Subject: mobile robot for indoor surveys

Hello,

We survey access in hospitals and care homes, and we build our own field equipment in the workshop where we also repair power wheelchairs. We need one wheelchair-based mobile robot: a base that drives like a power chair, with a deck for a laptop and a mast for a depth camera. We will look after it ourselves with hand tools.

It runs indoors on dry floors at 6 km/h, and climbs ramps of 1 in 12 up to 5 m long. It must drive straight through doors 700 mm wide and 2.1 m high, and fit a lift 1.2 m deep. We want 24 V, 400 W of drive power, 2 hours of driving on a charge, and 75 kg at most. The deck must be rated for 100 kg, spread out, with its centre within 50 mm of the deck's middle. The camera belongs at least 1.6 m up, looking down by 30 degrees, and we want to set that angle by hand.

An operator walks along and must be able to stop it from behind or beside. Parked without power, it must hold on a ramp. With a flat battery one person must be able to push it, and it must never drive in that state. It mustn't fall over backwards when it starts or brakes hard.

It has to take these things of ours:
- a laptop, 350 x 220 mm
- a wheelchair joystick module with an RS-485 bus, an 8 A charging socket and two M5 threads 44 mm apart underneath; it must take over if the laptop falls silent
- a camera, 90 x 25 x 25 mm, with two M3 threads 45 mm apart
- foam-filled tyres from our stock, 3.00-8 (350 x 72 mm) and 2.80/2.50-4 (230 x 65 mm)
- legrest hooks, 15 mm wide and 380 mm apart, and a folding backrest on two M8 bolts 400 mm apart; we hang up to 10 kg of kit on the backrest

Regards,
Field equipment workshop

---

**What the ramp and the load ask for**

I reckon with 75 kg for the robot, the most that the brief allows, because the model comes to about 69 kg and some additions are still to come. With 100 kg on the deck that is 175 kg, or 1,717 N. A 1-in-12 ramp takes 143 N, and rolling at an assumed 0.025 takes 43 N, so the wheels must push with 186 N for the few seconds that a 5 m ramp lasts. On the level it is 43 N. The 10 kg of kit on the backrest adds 11 N on the ramp. At 6 km/h a 350 mm tyre turns at 91 rpm.

**Two driven wheels behind, two casters ahead**

Four driven wheels would have to scrub sideways in every turn. At a friction of 0.7 and this wheelbase of 432 mm, that resists with up to 0.7 x 1,717 x 0.216 = 260 N m. Over a track of 524 mm and a wheel radius of 175 mm, each side would need 87 N m. Two large driven wheels with two casters turn freely, and use both tyre sizes from stock.

The widest points are the casters' axle bolts, at 622 mm, or 637 mm in reverse. The casters swing out further in a turn, so doors are taken straight.

**Motors lengthwise, batteries between them**

A motor with brake and encoder is 164 mm long, and a gear case is 100 mm across its bosses. Laid across the robot, two of each need 528 mm, but only 452 mm lie between the tyres. So the motors point forward from their gearboxes, which leaves 236 mm between the bosses. Two 12 V, 45 Ah lithium iron phosphate batteries of 197 x 165 mm stand there one behind the other, in a folded steel tray 207 mm wide. They cost more than lead-acid ones, but weigh about 6 kg each instead of 14. With lead-acid the robot would come to 85 kg.

**A gearbox that can be pushed**

A single-start worm would hold the robot by itself, but its lead angle of 3.6 degrees would also keep anyone from pushing it. Four starts give 14 degrees, and the wheels can turn the motor. A 40-tooth bronze wheel and a 20:54 spur pair make 10 x 2.7 = 27:1.

Each 200 W motor gives 0.76 N m at 2,500 rpm. At an assumed efficiency of 73% that is 15 N m and 93 rpm at the wheel, or 171 N for the pair. The peak of 45 N m a wheel gives 514 N.

The wheel overhangs the outer 6004 bearing by 60 mm. With the load off centre and 10 kg on the backrest a wheel carries about 900 N, and I double that for bumps. Bending in the 20 mm shaft is 1,800 x 60 / 785 = 138 MPa. That suits quenched and tempered 42CrMo4, which bears about 500 MPa in rotating bending and still some 180 under a pressed-on bearing ring. The outer bearing sees 1,800 x 128 / 68 = 3.4 kN, under its static rating of about 5 kN.

**Holding, releasing and stopping**

Since the gears run backward, each motor has a spring-applied 3 N m brake. Through the gears that is 81 N m at a wheel and 926 N at the floor, against 143 N on the ramp.

One hand lever opens both brakes through Bowden wires. An index plunger locks it in drive and in freewheel, so a knock can't release the robot. The lever holds a microswitch down in drive only. That switch and the stop button lie in series: when either opens, the bridges shut, the main relay drops and the brakes' coils go dead. The robot therefore can't drive in freewheel. The button stands 1,144 mm up on the left mast upright and faces out over its rear corner.

**Keeping it off its back**

With the load centred, the centre of mass lies roughly 90 mm ahead of the axle and, I assume, 0.42 m up. Peak drive then tips with 514 x 0.42 = 216 N m, against 1,717 x 0.09 = 155 N m that hold the casters down. If the brakes close in reverse, they tip it harder still, with about 926 x 0.42 = 389 N m. So two 75 mm rollers trail 330 mm behind the axle, 40 mm off the floor. They touch at 7 degrees. About them the weight holds with 1,717 x (0.33 + 0.09) = 721 N m. The lean, a ramp, the kit and a load 50 mm further back take off less than 200, so over 500 remain against the brakes' 389. At the foot of a 1-in-12 ramp, where the robot leans back by 4.8 degrees, 13 mm remain.

**A welded frame with a deck that lifts off**

The main rails are 50 x 25 x 2 S235 tube. The caster beam, 40 x 30 x 2, is bolted on. At 600 N a caster, bumps included, it sees 600 x 202 / 2,750 = 44 MPa at its outer bolts. A bump during a hard stop could double that, still well under the 235 MPa at which S235 yields.

A separate seat frame carries the deck and the points for legrests and backrest. It stands on four straps with one M8 bolt each, so the whole top lifts off the batteries. One welded frame would be lighter, but its rear bar would overlap the rear battery by 25 mm, so that one couldn't be lifted straight out.

The deck is 15 mm plywood over a free span of 350 mm. Twice the rated load, spread out, bends it to 2,000 x 350 / 8 / 11,100 = 8 MPa, where birch plywood breaks at about 30 or more. The joystick stands on two posts at its front right. A small board at the front left switches between laptop and stick, with a relay that falls back to the stick.

**A portal for the camera**

A single post in the middle would stand in the way of the power module, which comes out rearward. Two uprights of 30 x 30 x 2 aluminium channel leave that way free and double the stiffness. A push of 10 N forward or back at the top moves them by 10 x 1,606³ / (3 x 69,000 x 53,000) = 4 mm. The channels open outward and take the camera's and the stop button's leads. One M8 clamping lever at each end holds the top bar, and loosening both sets the tilt by hand, where screws would need a 6 mm hex key. A 30 mm spacer carries each lever out past the channel's flanges, so that it can turn, and the camera lead runs down behind the right-hand spacer.

**Made once**

For a single robot nothing pays for a mould or a die. Most frame parts are sawn or laser-cut, welded and powder-coated. Gear cases and rims are cut from solid aluminium, and covers are printed in PA12. The rims are split and screwed, because a foam-filled tyre can't be levered over a flange.

Worm sets, bearings, seals, brakes, encoders, armatures and magnets are bought. I house the motors myself, to get brake and encoder on one shaft and the fixing screws outside the tube. That is much work for two motors.

**Leads, assembly and service**

Clips on frame and gear cases keep the leads in place, and no Bowden sheath bends tighter than 40 mm. Each battery's plus post has a 50 A fuse, and a 35 A breaker is the main switch. The batteries are bought with protection circuits that allow two in series and the motors' peak of 2 x 33 A, and with a short-circuit current under the 2,000 A that the fuses break. Their charger is one for lithium iron phosphate, with 29.2 V and at most 8 A.

The frame is welded and coated first. Then come lever, drives, casters, batteries, power module, seat frame, mast and wheels. A motor comes off as a unit with four screws. Changing a battery means taking off the four seat bolts and the deck with its leads.

**Check against the brief**

- Speed: met by calculation, 6.1 km/h at the motors' rated speed, but missed among patients, where the bumpers below allow less.
- Drive power: met, two motors of 200 W at 24 V.
- Ramp: 186 N needed, or 197 N with the kit, against 171 N rated and 514 N peak. One ramp is covered; the motors' heat over many is to be tested.
- Doors: met when driven straight, at most 637 mm wide and 1,865 mm high with the camera lead.
- Lift: met, 915 mm long, or 1,029 mm with the casters turned forward.
- Mass: about 69 kg as drawn against 75, to be weighed. That leaves 6 kg for the additions below, too little to call it met before they are weighed too.
- Two hours: met by calculation on the level, where 43 of the 171 N take roughly a quarter of the rated current, or 12 Ah in all. At full rated current it isn't shown: 21 A takes 42 Ah, and brakes and regulators at 0.8 A take 1.6, together 43.6 of the 45 Ah that the batteries hold when new. The joystick module's own draw comes on top and has to be measured. Lead-acid doesn't give that much at that rate.
- Deck load: met by calculation for deck, caster beam and wheel shafts; the plates and welds that hold the gearboxes are to be tested. Laptop and joystick fill the deck, so a centred load needs the laptop moved and a carrier over the joystick, which isn't included. It must be added and leave room for a hand on the stick, and because it raises the load, the tipping sums must be redone with it.
- Camera: met, 1.8 m up and 30 degrees down. Its tilt is set by hand with the two clamping levers and held by friction alone.
- Parking, pushing and stopping: the brakes hold by calculation, and the lever's switch shuts off the drive in freewheel. Pushing force and stopping distance are to be tested. The stop button is at hand from behind and from the left; from the right it is missed, because one has to reach across. A second one in series on the right upright must cure that. Its lead has yet to be laid past the camera's, and the power module needs a socket for it.
- Tipping: the rollers hold it by calculation, but the shock of their catch is to be tested with a load.
- Laptop, joystick, camera and tyres: they fit. The stick's takeover from a silent laptop rests on firmware that is still to be tested. The laptop overhangs the deck's rear edge, with its feet on the deck.
- Upkeep with hand tools: met for motors, wheels and batteries, which come off with hex keys, spanners and, for the brake wires' clamps, a screwdriver. Pressed bearings also need a puller.
- Legrests and backrest: the fixings fit. The backrest has one bolt a side, so it needs its own stay, and it must leave room for the laptop, which reaches between the lugs. The legrest sockets are glued, and their strength is to be tested.
- Nothing senses obstacles by touch; the operator has to. Among patients that isn't enough: bumpers ahead and behind must open the stop circuit at a touch. Only the driven wheels brake, and with the load centred they slow it by 0.7 x 9.81 x 342 / (432 + 0.7 x 420) = 3.2 m/s² at most. From 6 km/h it therefore needs at least 1.67² / (2 x 3.2) = 0.44 m to stop, but the lift leaves 171 mm for both, so their give and a lower speed among patients have to be worked out from the stopping distance.

The model that follows doesn't have the carrier, the second stop button and the bumpers yet. All three hold up its release.

design.py (build123d, millimetres) builds the pieces and their assembly, and ends with product, the parts list, where each made piece names the folder of its shop programs. Its other words: bodies: what moves as one, the first standing still; joins: how the copies of a body hold; joints: a tree, each at 0 in the pose drawn; stops: copies that meet at the end of a range; couples: gears, screws, belts and cables; followers: pushed along until they touch; rolls: how it runs on the floor; cables: drawn only; order: each copy with the way it comes from, and how far; show: about six seconds of the product at work; along: threaded on before the wire is fixed; carries: the load of its use; yearly: how many are made in a year; spec: the ratings, loads, sizes and flows of such a product; drives: what moves each axis; tools: tool points with their payload. Part 1 of 5:

FILE: design.py
"""Wheelchair-based mobile robot: rear-drive base, plywood deck and camera mast.

The robot drives toward -y and its left side is +x. The origin lies on the floor under the middle of the drive axle.
"""
import math

from build123d import *


SIDES = (-1, 1)  # right, left
UP, DOWN, AHEAD, BACK, LEFT, RIGHT = (0, 0, 1), (0, 0, -1), (0, -1, 0), (0, 1, 0), (1, 0, 0), (-1, 0, 0)
ON_BASE = (Align.CENTER, Align.CENTER, Align.MIN)
PITCH = {3: 0.5, 4: 0.7, 5: 0.8, 6: 1, 8: 1.25, 12: 1.75, 16: 1.5}  # the M16 is fine
TAP_DRILL = {3: 2.5, 4: 3.3, 5: 4.2, 6: 5, 8: 6.8, 16: 14.5}
CLEAR = {3: 3.4, 4: 4.5, 5: 5.5, 6: 6.6, 8: 9}
BEARINGS = {608: (8, 22, 7), 6000: (10, 26, 8), 7201: (12, 32, 10), 6902: (15, 28, 7), 6202: (15, 35, 11), 6004: (20, 42, 12)}
CIRCLIPS = {32: (1.2, 33.7, 3.2, 5.4), 35: (1.5, 37, 3.4, 5.4), 42: (1.75, 44.5, 4.1, 5.9)}  # DIN 472: thickness, groove, width, lugs
FIT = 0.005  # on the radius: k5 seats for the bearings' inner rings, N7 for outer rings that are pressed
WASHERS = {4: (4.3, 9, 0.8), 8: (8.4, 16, 1.6), 12: (13, 24, 2.5)}  # ISO 7089
KEYWAYS = {5: (3, 2.3), 6: (3.5, 2.8)}  # DIN 6885: depth in the shaft and in the hub

# Axes
AXLE_Z, TYRE_X = 175, 262
SWIVEL_Y, TRAIL, CASTER_R = -489, 57, 115
DRIVE_X = 168  # plane of worm and motor

# Main frame: welded tube; a size is (x, y, z)
WALL, TUBE_R, VENT = 2, 3, 4
COUNTERBORE = 9.5  # for M5
TUBE, DEEP, KEEL_H = 25, 50, 30
FRAME_Z, KEEL_Z = 280, 118  # middle of the main rails and of the keel
FRAME_TOP, FRAME_UNDER = FRAME_Z + DEEP / 2, FRAME_Z - DEEP / 2
FRONT_Y, MID_Y, REAR_Y = -355.5, -247.5, 117.5  # middle of the crossbars
NOSE_X, KEEL_TIP, LOW_BAR_L = 60, -537, 244
PLATE_T = 5
BEAM_L, BEAM_W, BEAM_H, BEAM_Z = 2 * (TYRE_X - 10), 30, 40, 292
BEAM_BOLTS = (-60, 0, 60)
BACK_PLATE = (208, 8, 62)
FRONT_PLATE = [(-80, 18), (-80, -20), (-22, -38), (22, -38), (80, -20), (80, 18)]  # x, z from the bolt line
GUSSET, GUSSET_T = 85, 3
STRAP_X, STRAP = 120, (25, 4, 88)
MAST_X, MAST_Y, MAST, MAST_FOOT, MAST_TOP = 212, 226, 30, 110, 1853  # inner face, middle, section, ends
MAST_BOLTS = (130, 230)
MAST_BRACKET = [(98, 308), (98, 245), (150, 105), (246, 105), (246, 246), (165, 246), (135, 308)]  # y, z
TIE_Y, TIE_Z = 178, 123
SIDE_RAIL = (TUBE, REAR_Y - MID_Y - TUBE, DEEP)
LINK_RAIL = (TUBE, MID_Y - FRONT_Y - TUBE, DEEP)
FRONT_BAR = (2 * STRAP_X + TUBE, TUBE, DEEP)
MID_BAR = (2 * DRIVE_X + TUBE, TUBE, DEEP)
REAR_BAR = (2 * (MAST_X - PLATE_T), TUBE, DEEP)
REAR_TIE = (REAR_BAR[0], TUBE, TUBE)
FRAME_FRONT = FRONT_Y - TUBE / 2
BACK_PLATE_Y = SWIVEL_Y + BEAM_W / 2
NOSE_RAIL = (TUBE, FRAME_FRONT - BACK_PLATE_Y - BACK_PLATE[1], DEEP)
NOSE_POST = (TUBE, TUBE, FRAME_UNDER - KEEL_Z - KEEL_H / 2)
LOW_BAR = (LOW_BAR_L, TUBE, KEEL_H)
KEEL = (TUBE, FRAME_FRONT - KEEL_TIP, KEEL_H)
KEEL_HOLE, KEEL_CROSS_Y, KEEL_TOP_Y = 6, -517, -414
DROP_POST = (TUBE, BEAM_W, BEAM_Z - BEAM_H / 2 - KEEL_Z - KEEL_H / 2)

ROLLER_X, ROLLER_Y, ROLLER_LIFT = 85, 330, 40
ROLLER_D, ROLLER_W, ROLLER_HUB, ROLLER_BORE, ROLLER_BUSH, ROLLER_BOSS, ROLLER_RIM, ROLLER_WALL = 75, 32, 38, 12, 20, 30, 59, 3.4
ROLLER_Z, CHEEK_T, CHEEK_GAP = ROLLER_LIFT + ROLLER_D / 2, 3, ROLLER_HUB + 1
CHEEK = [(166, 144), (200, 144), (344, 88), (344, 64), (322, 64), (196, 102), (166, 102)]  # y, z
ROLLER_SLEEVE = [(4.1, -CHEEK_GAP / 2, 0.3), (ROLLER_BORE / 2 - 0.1, -CHEEK_GAP / 2, 0.3), (ROLLER_BORE / 2 - 0.1, CHEEK_GAP / 2, 0.3), (4.1, CHEEK_GAP / 2, 0.3)]

# Seat frame and deck
SEAT_TOP, SEAT_X = 350, 195
SEAT_SHIM = WASHERS[8][2]  # washers inside the rear straps, packed to suit the two weldments
SEAT_REAR_Y = REAR_Y - TUBE - STRAP[1] - SEAT_SHIM
SEAT_RAIL = (40, SEAT_REAR_Y - FRONT_Y + TUBE, 20)
SEAT_RAIL_Y, SEAT_RAIL_Z = (SEAT_REAR_Y + FRONT_Y) / 2, SEAT_TOP - SEAT_RAIL[2] / 2
SEAT_BAR = (2 * SEAT_X - SEAT_RAIL[0], TUBE, TUBE)
SEAT_BOLT_Z = SEAT_TOP - TUBE / 2
SEAT_EDGE = SEAT_X + SEAT_RAIL[0] / 2
LEGREST_SLEEVE = (70, 20, 30)
SOCKET_AT, SOCKET_POST = (190, -352), (22, 50)  # x, y; diameter, height
RING_AT, RING = (-355, 337), (28, 3, 10)  # y, z; diameter, wall, length
LUG_X, LUG_T = 200, 4
LUG = [(70, 0), (100, 0), (100, 48), (88, 44), (70, 18)]  # y, height over the rail
DECK, DECK_Y = (400, 296, 15), -80
DECK_TOP = SEAT_TOP + DECK[2]
DECK_NOTCH = (-122, 34, 14)  # y, length, depth
DECK_BOLT_X, DECK_BOLT_Y, NUT_ACCESS = 185, (-200, 40), 14
RAIL_HOLES = [(DECK_BOLT_X - SEAT_X, y - SEAT_RAIL_Y) for y in DECK_BOLT_Y]  # in the left rail

# Batteries and tray
BATTERY, BATTERY_GAP, TERMINAL = (197, 165, 170), 1, (78, -60, 8)  # both stand with their posts ahead and plus at the left, so that the pack's poles lie 228 apart
LUG_PLATE, LUG_END, BATTERY_LEAD = 2, (23, 0, 4), 6
FUSE, FUSE_X, FUSE_BAR = (22, 22, 11), 30, (20, 3)  # a fuse on each plus post, clamped on the insulated stud of a bar
FUSE_TOP = FUSE_BAR[1] + FUSE[2]
BOOT_WALL, BOOT_SQUEEZE = 2, 0.6  # the boots reach down to the lid, and grip the terminal screws' heads
TRAY_T, TRAY_R, TRAY_Z, TRAY_END_H, TRAY_SIDE_H = 2, 2, 98, 196, 45
TRAY = (207, REAR_Y - MID_Y - TUBE)
TRAY_Y = (REAR_Y + MID_Y) / 2
TRAY_INSET = 6  # walls stop short of the corners
BATTERY_YS = [TRAY_Y + side * (BATTERY[1] + BATTERY_GAP) / 2 for side in SIDES]
BATTERY_TOP = TRAY_Z + TRAY_T + BATTERY[2]
SWITCH_BRACKET, SWITCH_T, BREAKER_X, BREAKER_HOLE = (90, 90, 46), 3, 140, 12.3  # the main switch, a breaker with a toggle
BREAKER_BODY, BREAKER_PIN, BREAKER_STUDS = (19, 51, 42), (3, 16), [(0, side * 17.5) for side in SIDES]  # the pin that keeps it from turning: diameter, place
BREAKER_PAD, BREAKER_STUD_L, TOGGLE_Z, TOGGLE_THROW = 2, 10, 6.5, 30
BREAKER_PAD_Z = -SWITCH_T - BREAKER_BODY[2] - BREAKER_PAD
SWITCH_Y = REAR_Y + TUBE / 2 + SWITCH_BRACKET[1]

# Gears: the ground worm and its throated wheel are a catalogue set, right-handed, with an axial module
WORM_MODULE, WORM_STARTS, WORM_TEETH, WORM_D, PRESSURE_ANGLE = 1.25, 4, 40, 20, 20
WORM_WHEEL_D, WORM_LEAD = WORM_MODULE * WORM_TEETH, WORM_STARTS * math.pi * WORM_MODULE
WORM_DROP, WORM_TIP, WORM_ROOT = (WORM_D + WORM_WHEEL_D) / 2, WORM_D + 2 * WORM_MODULE, WORM_D - 2.4 * WORM_MODULE
WORM_L, WORM_HUB_D, WORM_HUB_L, WORM_PIN, WHEEL_HUB_L = 32, 18, 16, (4, 16), 14
SPUR_MODULE, PINION_TEETH, GEAR_TEETH, FACE, BACKLASH = 1.5, 20, 54, 14, 0.1
LAY_Y = -SPUR_MODULE * (PINION_TEETH + GEAR_TEETH) / 2
RATIO = GEAR_TEETH / PINION_TEETH * WORM_TEETH / WORM_STARTS

# Gear case, about the axle in the worm's plane
CASE_W, CASE_FRONT, CASE_BACK, CASE_UNDER, CASE_TOP, CASE_R = 76, -110, 70, -58, 46, 6
ROOM_W, ROOM_FRONT, ROOM_BACK, ROOM_FLOOR, ROOM_R = 56, -88, 50, -52, 11
BOSS_X, BOSS_R, LAY_BOSS_R = 50, 29, 25
BEARING_X = 40  # outer faces of the bearings
CLIP_X, PLUG_W = BEARING_X + 0.05, 7
PILOT, PILOT_H = 40, 3  # centres the motor
CHIN_T, CHIN_H = 18, 27  # under the front wall, for the motor's lower screws
WORM_BEARING_Z, WORM_TAIL_Z = -23, -169  # rear faces of both bearings, along the motor's axis from the case's face
WORM_SHIM = (22, 31.9, 0.5)  # DIN 988, picked to leave the two bearings 0.05 of end play
WORM_CLIP_ZS = (WORM_BEARING_Z + BEARINGS[7201][2], WORM_TAIL_Z - WORM_SHIM[2])  # the circlips' inner faces
WORM_GROOVE_ZS = (WORM_CLIP_ZS[0] - 0.1, WORM_CLIP_ZS[1] - CIRCLIPS[32][0])  # and their grooves' rear flanks
WORM_MID_Z = CASE_FRONT - LAY_Y
LID_T, LID_LUG_W, LID_LUG_YS, MOUNT_X = 8, 20, (-62, 18), 27
LID_H = FRAME_UNDER - PLATE_T - AXLE_Z - CASE_TOP
LID_SCREWS = [(side * 33, y) for side in SIDES for y in (-99, -22, 60)]
MOUNT_SCREWS = [(side * MOUNT_X, y) for side in SIDES for y in LID_LUG_YS]
MOTOR_PLATE = (80, 110)
FLANGE_SCREWS = [(x * 28, y * 43) for x in SIDES for y in SIDES]  # outside the motor, which comes off as a unit
LID_THREAD, FLANGE_THREAD, MOUNT_THREAD = 11, 12, 18  # depths
OUTPUT_BORE, LAY_BORE, WORM_BORE = (BEARINGS[number][1] for number in (6004, 6202, 7201))
OUTPUT_R, LAY_R, WORM_R, ROTOR_R = (BEARINGS[number][0] / 2 for number in (6004, 6202, 7201, 6000))
LEAD_IN = 0.5

# Turned outlines are (radius, z) or (radius, z, chamfer). Gear shafts: z runs outward from the worm's plane
SEAL_SLEEVE, HUB_WASHER = (20, 25, 12.5), (13, 30, 6)  # the hub's nut clamps hub, sleeve, bearing and gear on the shaft's collar
GEAR_Z, HUB_SEAT_Z, HUB_FACE_Z, SHAFT_END_Z = 12, BEARING_X + SEAL_SLEEVE[2], 86, 109
OUTPUT_SEAT, LAY_SEAT, WORM_SEAT, ROTOR_SEAT = (r + FIT for r in (OUTPUT_R, LAY_R, WORM_R, ROTOR_R))
COLLAR_R, COLLAR_ZS, HUB_SEAT_R = 13, (-28, 2), OUTPUT_R - 0.01
OUTPUT_SHAFT = [(0, -BEARING_X), (OUTPUT_SEAT, -BEARING_X, 0.8), (OUTPUT_SEAT, COLLAR_ZS[0]), (COLLAR_R, COLLAR_ZS[0], 0.4), (COLLAR_R, COLLAR_ZS[1], 0.4), (OUTPUT_SEAT, COLLAR_ZS[1]),
                (OUTPUT_SEAT, HUB_SEAT_Z - 1), (HUB_SEAT_R, HUB_SEAT_Z), (HUB_SEAT_R, HUB_FACE_Z - 1, 0.8), (6, HUB_FACE_Z - 1), (6, SHAFT_END_Z, 1.2), (0, SHAFT_END_Z)]
GEAR_KEY, HUB_KEY, LAY_KEY = (6, 20, 15), (6, 28, 68.5), (5, 25, -7)  # width, length, z of the middle
GEAR_R, PINION_R = SPUR_MODULE * (GEAR_TEETH + 2) / 2, SPUR_MODULE * (PINION_TEETH + 2) / 2
GEAR_BORE_R, LAY_SHOULDER_Z = OUTPUT_R + 0.02, BEARING_X - BEARINGS[6202][2]
GEAR_COLLAR_R = SEAL_SLEEVE[1] / 2  # bears on the 6004's inner ring, opposite the sleeve; the keyway runs out through it
OUTPUT_GEAR = [(GEAR_BORE_R, COLLAR_ZS[1], 0.6), (17, COLLAR_ZS[1], 0.5), (17, GEAR_Z), (GEAR_R, GEAR_Z), (GEAR_R, GEAR_Z + FACE), (GEAR_COLLAR_R, GEAR_Z + FACE),
               (GEAR_COLLAR_R, -COLLAR_ZS[0]), (GEAR_BORE_R, -COLLAR_ZS[0], 0.3)]
LAYSHAFT = [(0, -BEARING_X), (LAY_SEAT, -BEARING_X, 0.8), (LAY_SEAT, FACE / 2), (10, FACE / 2, 0.4), (10, GEAR_Z - 1), (PINION_R, GEAR_Z - 1), (PINION_R, GEAR_Z + FACE + 1),
            (10, GEAR_Z + FACE + 1), (10, LAY_SHOULDER_Z, 0.4), (LAY_SEAT, LAY_SHOULDER_Z), (LAY_SEAT, BEARING_X, 0.8), (0, BEARING_X)]
WHEEL_HUB_Z = -FACE / 2 - WHEEL_HUB_L
WORM_WHEEL = [(LAY_R + 0.02, WHEEL_HUB_Z, 0.5), (14, WHEEL_HUB_Z, 0.5), (14, -FACE / 2), (20, -FACE / 2), (20, FACE / 2), (LAY_R + 0.02, FACE / 2, 0.6)]  # inside the toothed rim
LAY_SPACER = [(LAY_R + 0.05, -LAY_SHOULDER_Z, 0.3), (10, -LAY_SHOULDER_Z, 0.3), (10, WHEEL_HUB_Z, 0.3), (LAY_R + 0.05, WHEEL_HUB_Z, 0.3)]
COUPLING_D, COUPLING_Z, COUPLING_HUB, COUPLING_GAP = 20, 9, 7, 10  # jaw coupling: its middle, the length of a hub, and between the hubs
JAW_R, JAW_ARC, SPIDER_W = 4.5, 50, 8  # at the brake's 3 N m the spider bears 5 MPa and the flats 50
FLATS = 7  # across the flats that drive the hubs
WORM_FLATS, MOTOR_FLATS = (sorted(COUPLING_Z + side * (COUPLING_GAP / 2 + length) for length in (0, COUPLING_HUB)) for side in SIDES)
WORM_NECK_Z, SEAL_LEAD_IN = WORM_FLATS[0] - 0.5, 2
TAIL_SHOULDER_Z, WORM_HUB_Z = WORM_TAIL_Z + BEARINGS[7201][2], WORM_BEARING_Z - WORM_HUB_L
WORM_BACK_Z, WORM_PIN_Z = WORM_HUB_Z - WORM_L, WORM_HUB_Z + WORM_HUB_L / 2
WORM_SHAFT = [(0, WORM_TAIL_Z), (WORM_SEAT, WORM_TAIL_Z, 0.6), (WORM_SEAT, TAIL_SHOULDER_Z), (WORM_HUB_D / 2, TAIL_SHOULDER_Z, 0.3), (WORM_HUB_D / 2, WORM_BACK_Z, 0.3), (WORM_SEAT, WORM_BACK_Z),
              (WORM_SEAT, WORM_NECK_Z - SEAL_LEAD_IN), (ROTOR_SEAT, WORM_NECK_Z), (ROTOR_SEAT, WORM_FLATS[1], 0.5), (0, WORM_FLATS[1])]  # the worm's hub bears on the front bearing, so its pin takes no thrust

# Motor: z runs forward from the case's face
MOTOR_R, BORE_R, BELL_R = 44, 40, 46
TUBE_Z, BELL_Z, BRUSH_Z, BRAKE_Z, ENCODER_Z, COVER_Z = 26, 93, 104, 123, 149, 164
MOTOR_BEARING_ZS = (22, 112)
SPIGOT, SPIGOT_R, TIE_SEAT_Z = 6, 30, 117
FLANGE, FLANGE_R, FLANGE_T = (90, 100), 59, 10
ROTOR_COLLAR_Z = MOTOR_BEARING_ZS[0] + BEARINGS[6000][2]
MOTOR_FLANGE = [(12, -PILOT_H, 0.5), (PILOT / 2 - 0.02, -PILOT_H, 0.5), (PILOT / 2 - 0.02, 0), (FLANGE_R, 0, 0.5), (FLANGE_R, FLANGE_T, 0.5), (MOTOR_R, FLANGE_T), (MOTOR_R, TUBE_Z),
                (BORE_R - 0.02, TUBE_Z), (BORE_R - 0.02, TUBE_Z + SPIGOT, 0.6), (SPIGOT_R, TUBE_Z + SPIGOT, 0.5), (SPIGOT_R, ROTOR_COLLAR_Z), (13, ROTOR_COLLAR_Z, 0.5),
                (13, MOTOR_BEARING_ZS[0]), (12, MOTOR_BEARING_ZS[0])]
MAGNET_R, MAGNET_Z, MAGNET_L, MAGNET_ARC = 31, 38, 46, 110
MOTOR_TUBE = [(BORE_R, TUBE_Z, 0.6), (MOTOR_R, TUBE_Z, 0.4), (MOTOR_R, BELL_Z, 0.4), (BORE_R, BELL_Z, 0.6), (BORE_R, MAGNET_Z), (BORE_R - 1, MAGNET_Z), (BORE_R - 1, MAGNET_Z - 4),
              (BORE_R, MAGNET_Z - 4)]  # the magnets stand on the rib
STATOR_PIN = (3, 10)  # spring pins through the tube's inward side set the brushes' timing
CLOCK_ZS = (TUBE_Z + 4.5, BELL_Z - 3.5)  # two enter notches in flange and bell, and are unlike so that the tube goes on one way round
NOTCH_W, NOTCH_R, NOTCH_ZS = STATOR_PIN[0] + 0.1, MOTOR_R - STATOR_PIN[1] - 2, (CLOCK_ZS[0] - 1.8, CLOCK_ZS[1] + 1.8)  # width, inner end, floors
MAGNET_STOP = 90 - MAGNET_ARC / 2 - math.degrees(math.asin(STATOR_PIN[0] / 2 / (MOTOR_R - STATOR_PIN[1])))  # and two stop the magnets' edges
STATOR_PINS = [(0, z) for z in CLOCK_ZS] + [(side * MAGNET_STOP, MAGNET_Z + MAGNET_L / 2) for side in SIDES]  # angle, z
END_BELL = [(SPIGOT_R, BELL_Z - SPIGOT, 0.5), (BORE_R - 0.02, BELL_Z - SPIGOT, 0.6), (BORE_R - 0.02, BELL_Z), (BELL_R, BELL_Z, 1), (BELL_R, BRAKE_Z - 3, 1), (41.4, BRAKE_Z - 3),
            (41.4, BRAKE_Z, 0.5), (11, BRAKE_Z, 0.3), (11, MOTOR_BEARING_ZS[1] + 8.2), (13, MOTOR_BEARING_ZS[1] + 8.2), (13, MOTOR_BEARING_ZS[1], 0.5), (SPIGOT_R, MOTOR_BEARING_ZS[1])]
ARMATURE_R, ARMATURE_Z = 6, 33
MOTOR_SHAFT = [(0, MOTOR_FLATS[0]), (ROTOR_SEAT, MOTOR_FLATS[0], 0.5), (ROTOR_SEAT, ROTOR_COLLAR_Z), (7, ROTOR_COLLAR_Z, 0.3), (7, ARMATURE_Z, 0.3), (ARMATURE_R, ARMATURE_Z),
               (ARMATURE_R, MOTOR_BEARING_ZS[1], 0.3), (ROTOR_SEAT, MOTOR_BEARING_ZS[1]), (ROTOR_SEAT, BRAKE_Z, 0.4), (4, BRAKE_Z), (4, ENCODER_Z + 8, 0.4), (0, ENCODER_Z + 8)]
BRAKE_FLAT, BRAKE_FLAT_ZS = 3, (BRAKE_Z + 2, ENCODER_Z + 8)
TIE_SCREWS, BRAKE_SCREWS, COVER_SCREWS = (35, 2, 20), (30.5, 3, 60), (25, 2, 90)  # radius, count, first angle
ENCODER_SCREWS = (18.5, 2, 0)
TIE_THREAD, BRAKE_THREAD = 17, 6  # depths
HOLDER_D, HOLDER_SEAT_D, HOLDER_SEAT_R, COMMUTATOR_R, LEAD_HOLE = 14, 20, 44, 14, 12
RELEASE_ARM, RELEASE_Z, RELEASE_TURN = 58, BRAKE_Z + 4, 17
NIPPLE_D, NIPPLE_RISE, WIRE_HOLE, SHEATH_D = 4, 2.5, 2.2, 4  # the wire's height over the face that its nipple stands on
WIRE_R, WIRE_Z = RELEASE_ARM - 3, RELEASE_Z + 3 + NIPPLE_RISE
SHEATH_LEAN, SHEATH_SEAT = 13, (26, 30, 40)  # the sheath's socket on the cover: its start, floor and mouth, from the nipple
ELBOW_R, ELBOW_L = 53, 16
COVER_LEADS = [(17, -9), (17, 9)]
BUSHING_HOLE, BUSHING_FLATS, BUSHING_PANEL, BUSHING_HEAD, BUSHING_TAIL, BUSHING_CORD = 8, 7.3, 1.6, (11, 4.8), 7.2, 3.8  # strain relief of each lead, for a pull of 60 N

# Drive wheel: z runs outward from the tyre's middle; 3.00-8 bead seat
TYRE_W, BEAD_R, RIM_R, RIM_W, RIM_FACE, WEB_Z, RIM_FLOOR, SPOKES = 72, 101.5, 110, 27, 33, -2, 7, 5
TREAD_BLOCKS = 64
TYRE_RINGS, CASTER_RINGS, RING_R = (0.12, 0.4, 0.62), (0.12, 0.62), 0.8  # moulded rings, by their share of the way up the sidewall
BEAD_SQUEEZE, BEAD_STRETCH = 0.5, 0.025  # a tyre's filling is wider and tighter than its rim, whose halves the screws draw together
RIM_POCKET_R, BAY_R, WINDOW_R, RIB_W, RIM_PILOT_R, DISH_Z = 94, 15, 52, 5, 97, 22
RIB_LINE = [(10, 9), (58, 12.5), (104, 25)]
RIM_SCREWS, HUB_SCREWS = (72, SPOKES, 0), (40, SPOKES, 180 / SPOKES)
OUTER_RIM = [(20, WEB_Z, 0.5), (RIM_PILOT_R - 0.15, WEB_Z, 0.5), (RIM_PILOT_R - 0.15, 0), (BEAD_R, 0, 0.5), (BEAD_R, RIM_W, 1), (RIM_R, RIM_W, 1), (RIM_R, RIM_FACE, 1.5),
             (103, RIM_FACE), (98, 29), (95, DISH_Z), (27, 14), (20, 14, 1)]
INNER_RIM = [(60, -12), (95, -12), (98, -29), (103, -RIM_FACE), (RIM_R, -RIM_FACE, 1.5), (RIM_R, -RIM_W, 1), (BEAD_R, -RIM_W, 1), (BEAD_R, -0.2, 0.5), (RIM_PILOT_R, -0.2, 0.3),
             (RIM_PILOT_R, WEB_Z), (60, WEB_Z)]  # the halves meet under their screws
INNER_WINDOW_R, INNER_LUG_W = 90, 24
WHEEL_Z = TYRE_X - DRIVE_X
HUB_FLANGE_R, HUB_FLANGE_Z = 48, WEB_Z - 10
WHEEL_HUB = [(OUTPUT_R, HUB_SEAT_Z - WHEEL_Z, 0.4), (16, HUB_SEAT_Z - WHEEL_Z, 1), (16, HUB_FLANGE_Z - 4), (20, HUB_FLANGE_Z), (HUB_FLANGE_R, HUB_FLANGE_Z, 1), (HUB_FLANGE_R, WEB_Z, 0.5),
             (19.98, WEB_Z), (19.98, 4, 0.6), (16, 4, 0.5), (16, HUB_FACE_Z - WHEEL_Z), (OUTPUT_R, HUB_FACE_Z - WHEEL_Z, 0.4)]

# Caster: heights over the floor; the wheel's z runs outward from its middle; 2.80/2.50-4 bead seat
HEAD_D, HEAD_Z, HEAD_TOP, CAP_TOP = 37, 252, 336, 356
FORK_W, FORK_T, FORK_R, FORK_TOP, STEM_HOLE, AXLE_HOLE = 84, 5, 8, 247, 16.2, 8.3
FORK_FRONT, FORK_REAR, FORK_SEAM, FORK_EYE = -21, 31, -28, 19  # the legs are butt-welded to the crown
FORK_LEG = [(FORK_FRONT, FORK_SEAM), (-2, -82), (44, -146), (74, -123), (46, -76), (FORK_REAR, FORK_SEAM)]  # y, z along the front edge and back up the rear edge
HEAD_SEAT_R, CAP_GROOVE = BEARINGS[6902][1] / 2 - FIT, (HEAD_D / 2 - 0.5, HEAD_TOP - 5, HEAD_TOP - 3)  # groove for the cap's bead: radius, from, to
FINGERS, FINGER_ARC, FINGER_T, FINGER_ROOT, FINGER_GAP = 6, 15, 1, 2, 0.9  # in pockets of the cap's skirt: 25 N to push on, 50 N to pull off, at 1.9% strain
STEM_WASHER_Z = HEAD_TOP - WASHERS[12][2]
HEAD_SHOULDERS = (HEAD_Z + BEARINGS[6902][2], STEM_WASHER_Z - BEARINGS[6902][2])
HEAD_TUBE = [(HEAD_SEAT_R, HEAD_Z, 0.4), (HEAD_D / 2, HEAD_Z, 0.6), (HEAD_D / 2, CAP_GROOVE[1]), CAP_GROOVE[:2], CAP_GROOVE[::2], (HEAD_D / 2, CAP_GROOVE[2]), (HEAD_D / 2, HEAD_TOP, 0.6),
             (HEAD_SEAT_R, HEAD_TOP, 0.4), (HEAD_SEAT_R, HEAD_SHOULDERS[1]), (12.5, HEAD_SHOULDERS[1]), (12.5, HEAD_SHOULDERS[0]), (HEAD_SEAT_R, HEAD_SHOULDERS[0])]
STEM_R, STEM_TOP = BEARINGS[6902][0] / 2 - 0.01, HEAD_TOP + 16
STEM = [(0, FORK_TOP - FORK_T), (8, FORK_TOP - FORK_T, 0.5), (8, FORK_TOP), (15, FORK_TOP), (15, FORK_TOP + 3, 1), (9.5, FORK_TOP + 3), (9.5, HEAD_Z, 0.3), (STEM_R, HEAD_Z),
        (STEM_R, STEM_WASHER_Z - 0.5, 0.5), (6, STEM_WASHER_Z - 0.5), (6, STEM_TOP, 1.2), (0, STEM_TOP)]
STEM_SPACER = [(7.65, HEAD_SHOULDERS[0], 0.3), (9.5, HEAD_SHOULDERS[0], 0.3), (9.5, HEAD_SHOULDERS[1], 0.3), (7.65, HEAD_SHOULDERS[1], 0.3)]
SLEEVE_HOLE = 16
BEAM_SLEEVE, SEAT_SLEEVE = ([(4.5, 0, 0.3), (SLEEVE_HOLE / 2 - 0.1, 0, 1.5), (SLEEVE_HOLE / 2 - 0.1, length, 1.5), (4.5, length, 0.3)]
                            for length in (BEAM_W, TUBE))  # keep the bolts from crushing the tubes; chamfered for a weld that is dressed flush
CASTER_W, CASTER_BEAD_R, CASTER_HUB_R, CASTER_RIM_W, CASTER_FACE, CASTER_FLOOR = 65, 51, 63, 21, 27, 11
CASTER_SEAT_Z = CASTER_FACE - BEARINGS[608][2]
CASTER_HUB = [(8, 0, 0.5), (CASTER_BEAD_R, 0, 0.5), (CASTER_BEAD_R, CASTER_RIM_W, 1), (CASTER_HUB_R, CASTER_RIM_W, 1), (CASTER_HUB_R, CASTER_FACE, 2), (10.955, CASTER_FACE, 0.5),
              (10.955, CASTER_SEAT_Z), (8, CASTER_SEAT_Z)]
CASTER_SCREWS, CASTER_POCKET = (35, 4, 0), (36, 18)  # pocket: angle, width
AXLE_SPACER = [(4.1, 0, 0.3), (6, 0, 0.3), (6, FORK_W / 2 - FORK_T - CASTER_FACE, 0.3), (4.1, FORK_W / 2 - FORK_T - CASTER_FACE, 0.3)]
HUB_SPACER = [(4.1, -CASTER_SEAT_Z, 0.3), (6, -CASTER_SEAT_Z, 0.3), (6, CASTER_SEAT_Z, 0.3), (4.1, CASTER_SEAT_Z, 0.3)]

# Freewheel lever: y, z from its pivot
LEVER_Y, LEVER_Z, LEVER_T, LEVER_TURN = -318, 278, 4, 25
BASE_T, COLLAR_T, STUD_SPIGOT = 6, 3, 4.5  # one laser-cut base on the rail locates stud, stop pin, lock, cable stop and switch
LEVER_X = STRAP_X + TUBE / 2 + BASE_T + COLLAR_T
LEVER_BASE = [(-18, -20), (4, -20), (4, -40), (36, -40), (52, -20), (52, 26), (46, 46), (8, 46), (-18, 8)]
PIVOT_D, PIVOT_Z, LEVER_WASHER = 10, LEVER_T + 0.8, (8.4, 24, 2)  # the washer seats on the stud's shoulder, which sets the wave washer's light load
LEVER_STUD = [(0, -COLLAR_T - STUD_SPIGOT), (PIVOT_D / 2, -COLLAR_T - STUD_SPIGOT, 0.5), (PIVOT_D / 2, -COLLAR_T), (10, -COLLAR_T, 0.3), (10, 0, 0.5), (PIVOT_D / 2, 0), (PIVOT_D / 2, PIVOT_Z),
              (4, PIVOT_Z), (4, 19, 0.9), (0, 19)]
STOP_R, STOP_ANGLE, STOP_PIN_D, STOP_SPIGOT_D, STOP_PLAY = 24, 60, 10, 8, 0.5
STOP_PIN = [(0, -COLLAR_T - STUD_SPIGOT), (STOP_SPIGOT_D / 2, -COLLAR_T - STUD_SPIGOT, 0.5), (STOP_SPIGOT_D / 2, -COLLAR_T), (STOP_PIN_D / 2, -COLLAR_T), (STOP_PIN_D / 2, LEVER_T + 1, 0.5),
            (0, LEVER_T + 1)]
PLUNGER_D, PLUNGER_L, PLUNGER_HEX, PLUNGER_KNOB, PIN_D, PIN_TRAVEL = 16, 26, (19, 8), (31, 29), 8, 8  # an index plunger locks the lever in drive and in freewheel
LOCK_R, LOCK_ANGLE, LOCK_HOLE, LOCK_LEAD_IN = 54, 60, 9, 13  # its 800 N bear 190 N at the knob; the countersink draws the lever home from 3 degrees
DETENT_BLOCK = (22, 22, 24)
QUADRANT_R, QUADRANT_ARC, QUADRANT_CORNER = 65, (49, 108), 10
PLATE_BACK = 10
LEVER_PLATE = [(-20, 20), (-12, -10), (-20, -54), (2, -57), (PLATE_BACK, -34), (PLATE_BACK, 2), (27, 21)]  # from the quadrant's front round to its rear
LEVER_ARM, NIPPLE_ANGLES = 50, (256, 264)  # right and left wire: they move 19 and 20, of which the brakes need 16
CABLE_STOP_AT, CABLE_STOP_T, ADJUSTER_X = (PLATE_BACK, -48), 4, 7
CABLE_STOP = [(-13, -7), (15, -7), (15, 16), (3, 16), (3, 7), (-13, 7)]  # inward and up from the middle between its adjusters; the tab stands in the base
ADJUSTER = (-7, 7, 9, 17)  # tip, barrel, socket's floor and mouth, from the stop's rear face
MICROSWITCH, MICROSWITCH_AT, MICROSWITCH_HOLES, MICROSWITCH_PLUNGER = (27.8, 15.9, 10.3), (25, -17), [(-11.1, 5.15), (11.1, -5.15)], (6.3, 10.85)  # V3 size
FEELER_HINGE, FEELER, FEELER_ROLLER, FEELER_FREE, FEELER_SWING = (-11.5, 8.2), (25, 3.6), 4.8, 6.89, 6.8  # its roller lever, which the plate holds down in drive only
FEELER_TILT = math.degrees(math.asin((MICROSWITCH_AT[0] - PLATE_BACK - FEELER_ROLLER / 2 - FEELER_HINGE[1]) / math.hypot(*FEELER)) - math.atan2(*FEELER[::-1]))
ROD_D, ROD_BEND_R, ROD_START = 8, 24, (-11, 28)
ROD_LEGS = [(60, 0), (50, 36), (98, -10)]  # length between corners, lean backward

# Mast
POD_Z, SPARE_Z, MAST_PAIR = 1144, 1520, [(side * 7.5, side * 20) for side in SIDES]  # two pairs of holes in the left upright: rearward, up
HOOKS = [(0, 684), (8, 814)]  # a screw stands inward from the right and the left upright, to hang leads on
POD, POD_WALL, POD_PANEL, POD_ANGLE = (32, 52, 68), 2.5, 3, 45  # the stop button looks out over the left upright's rear corner, to be hit from behind or beside
STOP_D, STOP_TRAVEL, STOP_PANEL, STOP_DEEP, STOP_TABS = 16, 4, 2, 28, 6
BAR_Z, BAR_R, CAMERA_TILT = 1836, 1, 30
TOP_BAR = (2 * MAST_X, MAST, MAST)
TILT_SPACER_L, TILT_STUD, TILT_HANDLE = 30, 50, 58  # the spacers carry the clamping levers out past the uprights' flanges, where they can turn
TILT_SPACER = [(4.2, 0, 0.3), (6, 0, 0.3), (6, TILT_SPACER_L, 0.3), (4.2, TILT_SPACER_L, 0.3)]
CAMERA, CAMERA_HOLES, CAMERA_THREAD, SCREW_ACCESS = (90, 25, 25), 45, 4, 7  # RealSense D435 mounting face

# On the deck
LAPTOP, LAPTOP_AT = (350, 220, 28), (-12, 13)
LAPTOP_FEET, FOOT_D, FOOT_SINK = [(side * 150, y) for side in SIDES for y in (-95, 40)], 16, 1.5  # the feet stand in recesses of the deck
JOYSTICK_AT, JOYSTICK_W, JOYSTICK_LIFT, JOYSTICK_FEET = (-112, -171), 66, 33, 44
JOYSTICK_POST = [(CLEAR[5] / 2, 0, 0.3), (10, 0, 0.3), (10, 4, 1), (4.5, 4), (4.5, JOYSTICK_LIFT, 0.3), (CLEAR[5] / 2, JOYSTICK_LIFT, 0.3)]
BOARD_T, BOARD_HOLE = 1.6, 3.2
INTERFACE_AT, INTERFACE_BOARD, INTERFACE_TRAY, INTERFACE_LIFT = (106, -189), (136, 46), (144, 54, 11), 7
INTERFACE_HOLES = [(x * 64, y * 19) for x in SIDES for y in SIDES]
INTERFACE_SOCKETS = {"left encoder": ("Signal", 52, 11), "right encoder": ("Signal", 52, -11), "stick": ("Five-way", 34, 11), "inhibit": ("Two-way", 34, -11)}

# Power module on the tray's rear wall: x as seen from behind, y up
MODULE_Z, MODULE_BASE, MODULE_STUDS = 192, (194, 110, 5), [(x * 91, y * 45) for x in SIDES for y in SIDES]
STUD_D, POST_D = 5, 8
POWER_BOARD, BOARD_Z, HEAT_PAD, HEAT_PAD_AT = (160, 96), 8, (50, 26, 1.2), [(side * 52, 12) for side in SIDES]
THERMAL_PAD = (48, 24, 1.5)  # squeezed by a fifth
POWER_HOLES = [(x, y * 43) for x in (-75, -30, 30, 75) for y in SIDES]
MODULE_COVER, MODULE_LEDGE, MODULE_HOOD, MODULE_SCREWS = (168, 104, 40), 19, 58, [(side * 91, 0) for side in SIDES]
MODULE_SOCKETS = {"left motor": ("Power", -52, 38), "battery": ("Battery", 0, 38), "right motor": ("Power", 52, 38), "left brake": ("Two-way", -52, -40),
                  "freewheel": ("Three-way", -19, -40), "stop": ("Signal", -3, -40), "bus": ("Bus", 16, -40), "right brake": ("Two-way", 52, -40)}  # no plug fits a socket of another duty
XH_WAYS = {"Two-way": 2, "Three-way": 3, "Signal": 4, "Five-way": 5}
CONNECTORS = {"Battery": ((21, 10.5, 18), 14), "Power": ((16, 8.4, 14), 12), "Bus": ((15.8, 8.5, 9.4), 6),
              **{kind: ((2.5 * ways + 2.4, 5.8, 7), 5) for kind, ways in XH_WAYS.items()}}  # XT90, XT60, JST VH and JST XH: the socket, and the plug's height over it
POWER_PINS = {"Battery": (11, 5.5, 2), "Power": (7.2, 4.5, 2), "Bus": (3.96, 1.7, 4)}  # pitch, hole, count

# Cable fixings
CLIP, CLIP_WALL = (14, 14, 2), 1.2
CLIP_NAMES = {4: "Cable clip", 5: "Camera lead clip", 6: "Supply lead clip", 8: "Motor lead clip"}  # by the lead that they grip
P_CLIP_W, P_CLIP_T, P_CLIP_LEGS, P_CLIP_REACH = 10, 1.2, 2.6, 8  # screwed nylon clips: band, both legs, and from the bore to the screw
COIL_D, COIL_CLIPS = 10, [(152, 256), (211, 205)]  # y, z: two hold the camera lead's spare coil inside the right mast bracket, away from the tyre
WRAP_D, WRAP_L, WRAP_AT, WRAP_LEAN = 12, 62, (211, 326), 46  # a third holds the coil's taped top to the upright: y, z, and the tape's lean forward
COIL_SCREWS = [(y - COIL_D / 2 - P_CLIP_REACH, z) for y, z in COIL_CLIPS]
WRAP_SCREW = tuple(v + (WRAP_D / 2 + P_CLIP_REACH) * f(math.radians(WRAP_LEAN)) for v, f in zip(WRAP_AT, (math.cos, math.sin)))


# ---------------------------------------------------------------- features

def at(origin, z=UP, x=None):
    """The place at origin whose z, and x if given, point these ways."""
    return Location(Plane(origin=origin, z_dir=z, x_dir=x))


def around(radius, count, first):
    """Points evenly spaced on a circle."""
    turns = [math.radians(first + 360 * k / count) for k in range(count)]
    return [(radius * math.cos(t), radius * math.sin(t)) for t in turns]


def polar(radius, angle):
    return around(radius, 1, angle)[0]


def corners(outline):
    """The points of a turned outline, with its chamfers worked out."""
    points = []
    for k, (r, z, *size) in enumerate(outline):
        ends = [outline[k - 1], outline[(k + 1) % len(outline)]]
        steps = [size[0] / math.dist((r, z), end[:2]) for end in ends] if size else [0]
        points += [(r + (end[0] - r) * step, z + (end[1] - z) * step) for end, step in zip(ends, steps)]
    return points


def shape(points, radius=0, plane=Plane.XY):
    """A flat outline through points, with round corners."""
    with BuildSketch(plane) as flat:
        with BuildLine():
            Polyline(*points, close=True)
        make_face()
        if radius:
            fillet(flat.vertices(), radius)
    return flat.sketch


def half_section(outline):
    return shape(corners(outline), plane=Plane.XZ)


def turned(outline):
    with BuildPart() as piece:
        revolve(half_section(outline), Axis.Z)
    return piece.part


def drill(points, way, d, depth):
    """Plain holes from each point along way."""
    with Locations(*[at(point, way) for point in points]):
        Cylinder(d / 2, depth, align=ON_BASE, mode=Mode.SUBTRACT)


def tap_drill_depth(size, depth):
    return depth + math.ceil(3 * PITCH[size])


def tap(points, way, size, depth):
    """Blind tapped holes: the thread, the tap drill under it, and the drill's point."""
    r, floor = TAP_DRILL[size] / 2, tap_drill_depth(size, depth)
    tool = turned([(0, 0), (size / 2, 0), (size / 2, depth), (r, depth), (r, floor), (0, floor + r / math.tan(math.radians(70)))])
    with Locations(*[at(point, way) for point in points]):
        add(tool, mode=Mode.SUBTRACT)


def level(points, z):
    return [(x, y, z) for x, y in points]


def tube_section(size, axis, wall=WALL, radius=TUBE_R):
    """The section of a rectangular tube that runs along axis."""
    plane, w, h = {"X": (Plane.YZ, size[1], size[2]), "Y": (Plane.XZ, size[0], size[2]), "Z": (Plane.XY, size[0], size[1])}[axis]
    with BuildSketch(plane) as section:
        RectangleRounded(w, h, radius)
        if radius > wall:
            RectangleRounded(w - 2 * wall, h - 2 * wall, radius - wall, mode=Mode.SUBTRACT)
        else:
            Rectangle(w - 2 * wall, h - 2 * wall, mode=Mode.SUBTRACT)
    return section.sketch


def frame_tube(size, axis, vent=None):
    """A sawn tube about its middle; one that welding closes has a vent in the wall that faces this way."""
    with BuildPart() as tube:
        extrude(tube_section(size, axis), size["XYZ".index(axis)] / 2, both=True)
        if vent:
            drill([(0, 0, 0)], vent, VENT, DEEP)
    return tube.part


def teeth(module, count, addendum=1):
    """Involute teeth across the axis, with one tooth on +x."""
    pitch = module * count / 2
    base, root, tip = pitch * math.cos(math.radians(PRESSURE_ANGLE)), pitch - 1.25 * module, pitch + addendum * module
    involute = lambda r: math.tan(a := math.acos(min(base / r, 1))) - a
    half = lambda r: math.pi / 2 / count - BACKLASH / 2 / pitch + involute(pitch) - involute(r)
    point = lambda r, a: (r * math.cos(a), r * math.sin(a))
    radii = [max(base, root) + (tip - max(base, root)) * (k / 5) ** 1.5 for k in range(6)]
    step = 2 * math.pi / count
    with BuildLine() as tooth:
        for side in SIDES:
            Spline(*[point(r, side * half(r)) for r in radii])
            if root < base:
                Line(point(root, side * half(root)), point(base, side * half(base)))
        ThreePointArc(point(tip, -half(tip)), point(tip, 0), point(tip, half(tip)))
        ThreePointArc(point(root, half(root)), point(root, step / 2), point(root, step - half(root)))
    with BuildSketch() as wheel:
        add(Face(Wire([edge.rotate(Axis.Z, 360 * k / count) for k in range(count) for edge in tooth.edges()])))
    return wheel.sketch


def keyseat(key, radius):
    """The closed seat of a parallel key in the +x side of a shaft."""
    width, length, z = key
    with BuildSketch(Plane(origin=(radius - KEYWAYS[width][0], 0, z), x_dir=UP, z_dir=LEFT)) as seat:
        SlotOverall(length, width)
    extrude(seat.sketch, width, mode=Mode.SUBTRACT)


def keyway(key, radius):
    """The keyway through a hub, on +x."""
    Box(radius + KEYWAYS[key[0]][1], key[0], 200, align=(Align.MIN, Align.CENTER, Align.CENTER), mode=Mode.SUBTRACT)


def flats(distance, ends, sides=SIDES):
    with Locations(*[(side * (distance + 5), 0, sum(ends) / 2) for side in sides]):
        Box(10, 20, ends[1] - ends[0], mode=Mode.SUBTRACT)


def two_flats(d, across):
    """A circle with flats toward +y and -y."""
    with BuildSketch() as section:
        Circle(d / 2)
        Rectangle(2 * d, across, mode=Mode.INTERSECT)
    return section.sketch


# ---------------------------------------------------------------- main frame

def make_side_rail():
    return frame_tube(SIDE_RAIL, "Y", RIGHT)


def make_front_crossbar():
    return frame_tube(FRONT_BAR, "X")


def make_middle_crossbar():
    return frame_tube(MID_BAR, "X")


def make_link_rail():
    return frame_tube(LINK_RAIL, "Y", DOWN)


def make_rear_crossbar():
    return frame_tube(REAR_BAR, "X", DOWN)


def make_rear_tie():
    return frame_tube(REAR_TIE, "X", DOWN)


def make_nose_rail():
    return frame_tube(NOSE_RAIL, "Y", RIGHT)


def make_nose_post():
    return frame_tube(NOSE_POST, "Z", BACK)


def make_low_crossbar():
    return frame_tube(LOW_BAR, "X")


KEEL_Y = KEEL_TIP + KEEL[1] / 2
KEEL_HOLES = [((-TUBE / 2, KEEL_CROSS_Y - KEEL_Y, 0), LEFT, TUBE), ((0, KEEL_TOP_Y - KEEL_Y, KEEL_H / 2), DOWN, WALL)]


def make_keel():
    with BuildPart() as keel:
        add(frame_tube(KEEL, "Y"))
        for start, way, depth in KEEL_HOLES:
            drill([start], way, KEEL_HOLE, depth)
    return keel.part


def make_drop_post():
    return frame_tube(DROP_POST, "Z")


def make_gusset():
    with BuildPart() as gusset:
        extrude(shape([(6, 0), (GUSSET, 0), (GUSSET, 8), (8, GUSSET), (0, GUSSET), (0, 6)]), GUSSET_T)
    return gusset.part


def make_back_plate():
    with BuildPart() as plate:
        with BuildSketch():
            with Locations((0, FRAME_UNDER + BACK_PLATE[2] / 2 - BEAM_Z)):
                RectangleRounded(BACK_PLATE[0], BACK_PLATE[2], 4)
        extrude(amount=BACK_PLATE[1])
        drill([(x, 0, 0) for x in BEAM_BOLTS], UP, 8, BACK_PLATE[1])
    return plate.part


def make_front_plate():
    with BuildPart() as plate:
        extrude(shape(FRONT_PLATE, 6), PLATE_T, dir=UP)
        drill([(x, 0, 0) for x in BEAM_BOLTS], UP, CLEAR[8], PLATE_T)
    return plate.part


def make_motor_plate():
    with BuildPart() as plate:
        with BuildSketch():
            with Locations((0, sum(LID_LUG_YS) / 2)):
                RectangleRounded(*MOTOR_PLATE, 8)
        extrude(amount=PLATE_T)
        drill(level(MOUNT_SCREWS, 0), UP, CLEAR[8], PLATE_T)
    return plate.part


def mast_bracket_blank():
    with BuildSketch() as blank:
        add(shape(MAST_BRACKET, 8))
        with Locations(*[(MAST_Y, z) for z in MAST_BOLTS]):
            Circle(CLEAR[8] / 2, mode=Mode.SUBTRACT)
    return blank.sketch


def make_mast_bracket():
    with BuildPart() as plate:
        extrude(mast_bracket_blank(), PLATE_T, dir=UP)
        drill(level(COIL_SCREWS, 0), UP, 4, PLATE_T)
    return plate.part


def make_roller_cheek():
    with BuildPart() as cheek:
        with BuildSketch():
            add(shape(CHEEK, 4))
            with Locations((TIE_Y + TUBE / 2, TIE_Z)):
                Rectangle(2 * TUBE, TUBE + 0.3, align=(Align.MAX, Align.CENTER), mode=Mode.SUBTRACT)  # forks over the rear tie
        extrude(amount=CHEEK_T)
        drill([(ROLLER_Y, ROLLER_Z, 0)], UP, AXLE_HOLE, CHEEK_T)
    return cheek.part


def make_roller_sleeve():
    return turned(ROLLER_SLEEVE)


def make_roller_centre():
    inside = ROLLER_RIM / 2 - ROLLER_WALL
    with BuildPart() as centre:
        with Locations((0, 0, ROLLER_HUB / 2)):
            Cylinder(ROLLER_RIM / 2, ROLLER_W)
            Cylinder(inside, ROLLER_W, mode=Mode.SUBTRACT)
            Cylinder(inside + 0.1, ROLLER_WALL)  # web
            with PolarLocations((inside + ROLLER_BOSS / 2) / 2, 6):
                Box(inside - ROLLER_BOSS / 2 + 2, 0.8 * ROLLER_WALL, 0.75 * ROLLER_W)  # ribs
            Cylinder(ROLLER_BOSS / 2, ROLLER_HUB)
        Hole(ROLLER_BUSH / 2)
    return centre.part


def make_roller_tread():
    with BuildPart() as tread:
        with Locations((0, 0, ROLLER_HUB / 2)):
            Cylinder(ROLLER_D / 2, ROLLER_W)
        fillet(tread.edges().filter_by(GeomType.CIRCLE), 0.16 * ROLLER_W)
        Hole(ROLLER_RIM / 2)
    return tread.part


def make_seat_strap():
    with BuildPart() as strap:
        with BuildSketch():
            with Locations((0, STRAP[0] / 2 - STRAP[2] / 2)):
                RectangleRounded(STRAP[0], STRAP[2], 8)
        extrude(amount=STRAP[1])
        drill([(0, 0, 0)], UP, CLEAR[8], STRAP[1])
    return strap.part

def channel_section(width, height, thickness, radius, plane):
    """A sheet bent to a U that stands on its back at the origin."""
    with BuildSketch(plane) as section:
        Rectangle(width, height, align=(Align.CENTER, Align.MIN))
        fillet(section.vertices().group_by(Axis.Y)[0], radius + thickness)
        with Locations((0, thickness)):
            RectangleRounded(width - 2 * thickness, 2 * height, radius, align=(Align.CENTER, Align.MIN), mode=Mode.SUBTRACT)
    return section.sketch


def make_battery_tray():
    with BuildPart() as tray:
        extrude(channel_section(TRAY[1], TRAY_END_H, TRAY_T, TRAY_R, Plane.YZ), TRAY[0] / 2 - TRAY_INSET, both=True)
        extrude(channel_section(TRAY[0], TRAY_SIDE_H, TRAY_T, TRAY_R, Plane.XZ), TRAY[1] / 2 - TRAY_INSET, both=True)
        drill([(x, TRAY[1] / 2, MODULE_Z - TRAY_Z + y) for x, y in MODULE_STUDS], AHEAD, STUD_D, TRAY_T)
    return tray.part


def make_switch_bracket():
    with BuildPart() as bracket:
        extrude(channel_section(SWITCH_BRACKET[0], SWITCH_BRACKET[1], SWITCH_T, SWITCH_T, Plane.XZ), SWITCH_BRACKET[2] / 2, both=True)
        drill([(0, 0, 0)], UP, BREAKER_HOLE, SWITCH_T)
        drill([(0, -BREAKER_PIN[1], 0)], UP, BREAKER_PIN[0] + 0.2, SWITCH_T)
    return bracket.part


# ---------------------------------------------------------------- seat frame, deck and mast

def make_left_seat_rail():
    with BuildPart() as rail:
        extrude(tube_section(SEAT_RAIL, "Y"), SEAT_RAIL[1] / 2, both=True)
        drill(level(RAIL_HOLES, 0), UP, CLEAR[5], SEAT_RAIL[2])
        drill(level(RAIL_HOLES, 0), DOWN, NUT_ACCESS, SEAT_RAIL[2])  # for the nuts and their socket
    return rail.part


def make_right_seat_rail():
    with BuildPart() as rail:
        add(make_left_seat_rail())
        mirror(about=Plane.YZ, mode=Mode.REPLACE)
    return rail.part


def make_seat_crossbar():
    with BuildPart() as bar:
        extrude(tube_section(SEAT_BAR, "X"), SEAT_BAR[0] / 2, both=True)
        drill([(side * STRAP_X, -TUBE / 2, 0) for side in SIDES], BACK, SLEEVE_HOLE, TUBE)
    return bar.part


def make_seat_sleeve():
    return turned(SEAT_SLEEVE)


def make_legrest_sleeve():
    return frame_tube(LEGREST_SLEEVE, "X")


def round_tube(d, wall, length):
    with BuildPart() as tube:
        Cylinder(d / 2, length, align=ON_BASE)
        Hole(d / 2 - wall)
    return tube.part


def make_socket_post():
    return round_tube(SOCKET_POST[0], WALL, SOCKET_POST[1])


def make_side_ring():
    return round_tube(*RING)


def make_legrest_socket():
    with BuildPart() as socket:
        extrude(shape([(-11, 0), (11, 0), (17, 7), (17, 26), (14, 29), (-14, 29), (-17, 26), (-17, 7)], 1.5, Plane.YZ), 15, both=True)
        with Locations((0, 0, 8)):
            Box(16, 40, 30, align=ON_BASE, mode=Mode.SUBTRACT)  # takes the legrest's hook
        with BuildSketch(Plane.YZ):
            with Locations((0, 18)):
                RectangleRounded(14, 11, 3)
        extrude(amount=20, both=True, mode=Mode.SUBTRACT)
        with Locations(at((0, 0, 0), DOWN)):
            add(turned([(0, 0), (SOCKET_POST[0] / 2 - WALL - 0.1, 0), (SOCKET_POST[0] / 2 - WALL - 0.1, 22, 1), (0, 22)]))  # spigot
        Hole(5)
    return socket.part


def make_backrest_lug():
    with BuildPart() as lug:
        extrude(shape(LUG, 1.5), LUG_T, dir=UP)
        drill([(LUG[1][0] - 11, 28, 0)], UP, CLEAR[8], LUG_T)
    return lug.part


def deck_outline():
    with BuildSketch() as outline:
        Rectangle(DECK[0], DECK[1])
        with Locations(*[(side * DECK[0] / 2, DECK_NOTCH[0] - DECK_Y) for side in SIDES]):
            RectangleRounded(2 * DECK_NOTCH[2], DECK_NOTCH[1], 5, mode=Mode.SUBTRACT)
    return outline.sketch


DECK_BOLTS = [(side * DECK_BOLT_X, y - DECK_Y) for side in SIDES for y in DECK_BOLT_Y]
DECK_JOYSTICK_HOLES = [(JOYSTICK_AT[0] + side * JOYSTICK_FEET / 2, JOYSTICK_AT[1] - DECK_Y) for side in SIDES]
DECK_PILOTS = [(INTERFACE_AT[0] + x, INTERFACE_AT[1] + y - DECK_Y) for x, y in INTERFACE_HOLES]
DECK_RECESSES = [(LAPTOP_AT[0] + x, LAPTOP_AT[1] + y - DECK_Y) for x, y in LAPTOP_FEET]
COUNTERSINK, PILOT_HOLE, RECESS_D = 11.4, 2, FOOT_D + 1


def make_deck():
    with BuildPart() as deck:
        extrude(deck_outline(), DECK[2])
        with Locations(*level(DECK_BOLTS, DECK[2])):
            CounterSinkHole(CLEAR[5] / 2, COUNTERSINK / 2, counter_sink_angle=90)
        drill(level(DECK_JOYSTICK_HOLES, 0), UP, CLEAR[5], DECK[2])
        drill(level(DECK_PILOTS, 0), UP, PILOT_HOLE, DECK[2])
        drill(level(DECK_RECESSES, DECK[2]), DOWN, RECESS_D, FOOT_SINK)
    return deck.part


def make_joystick_post():
    return turned(JOYSTICK_POST)
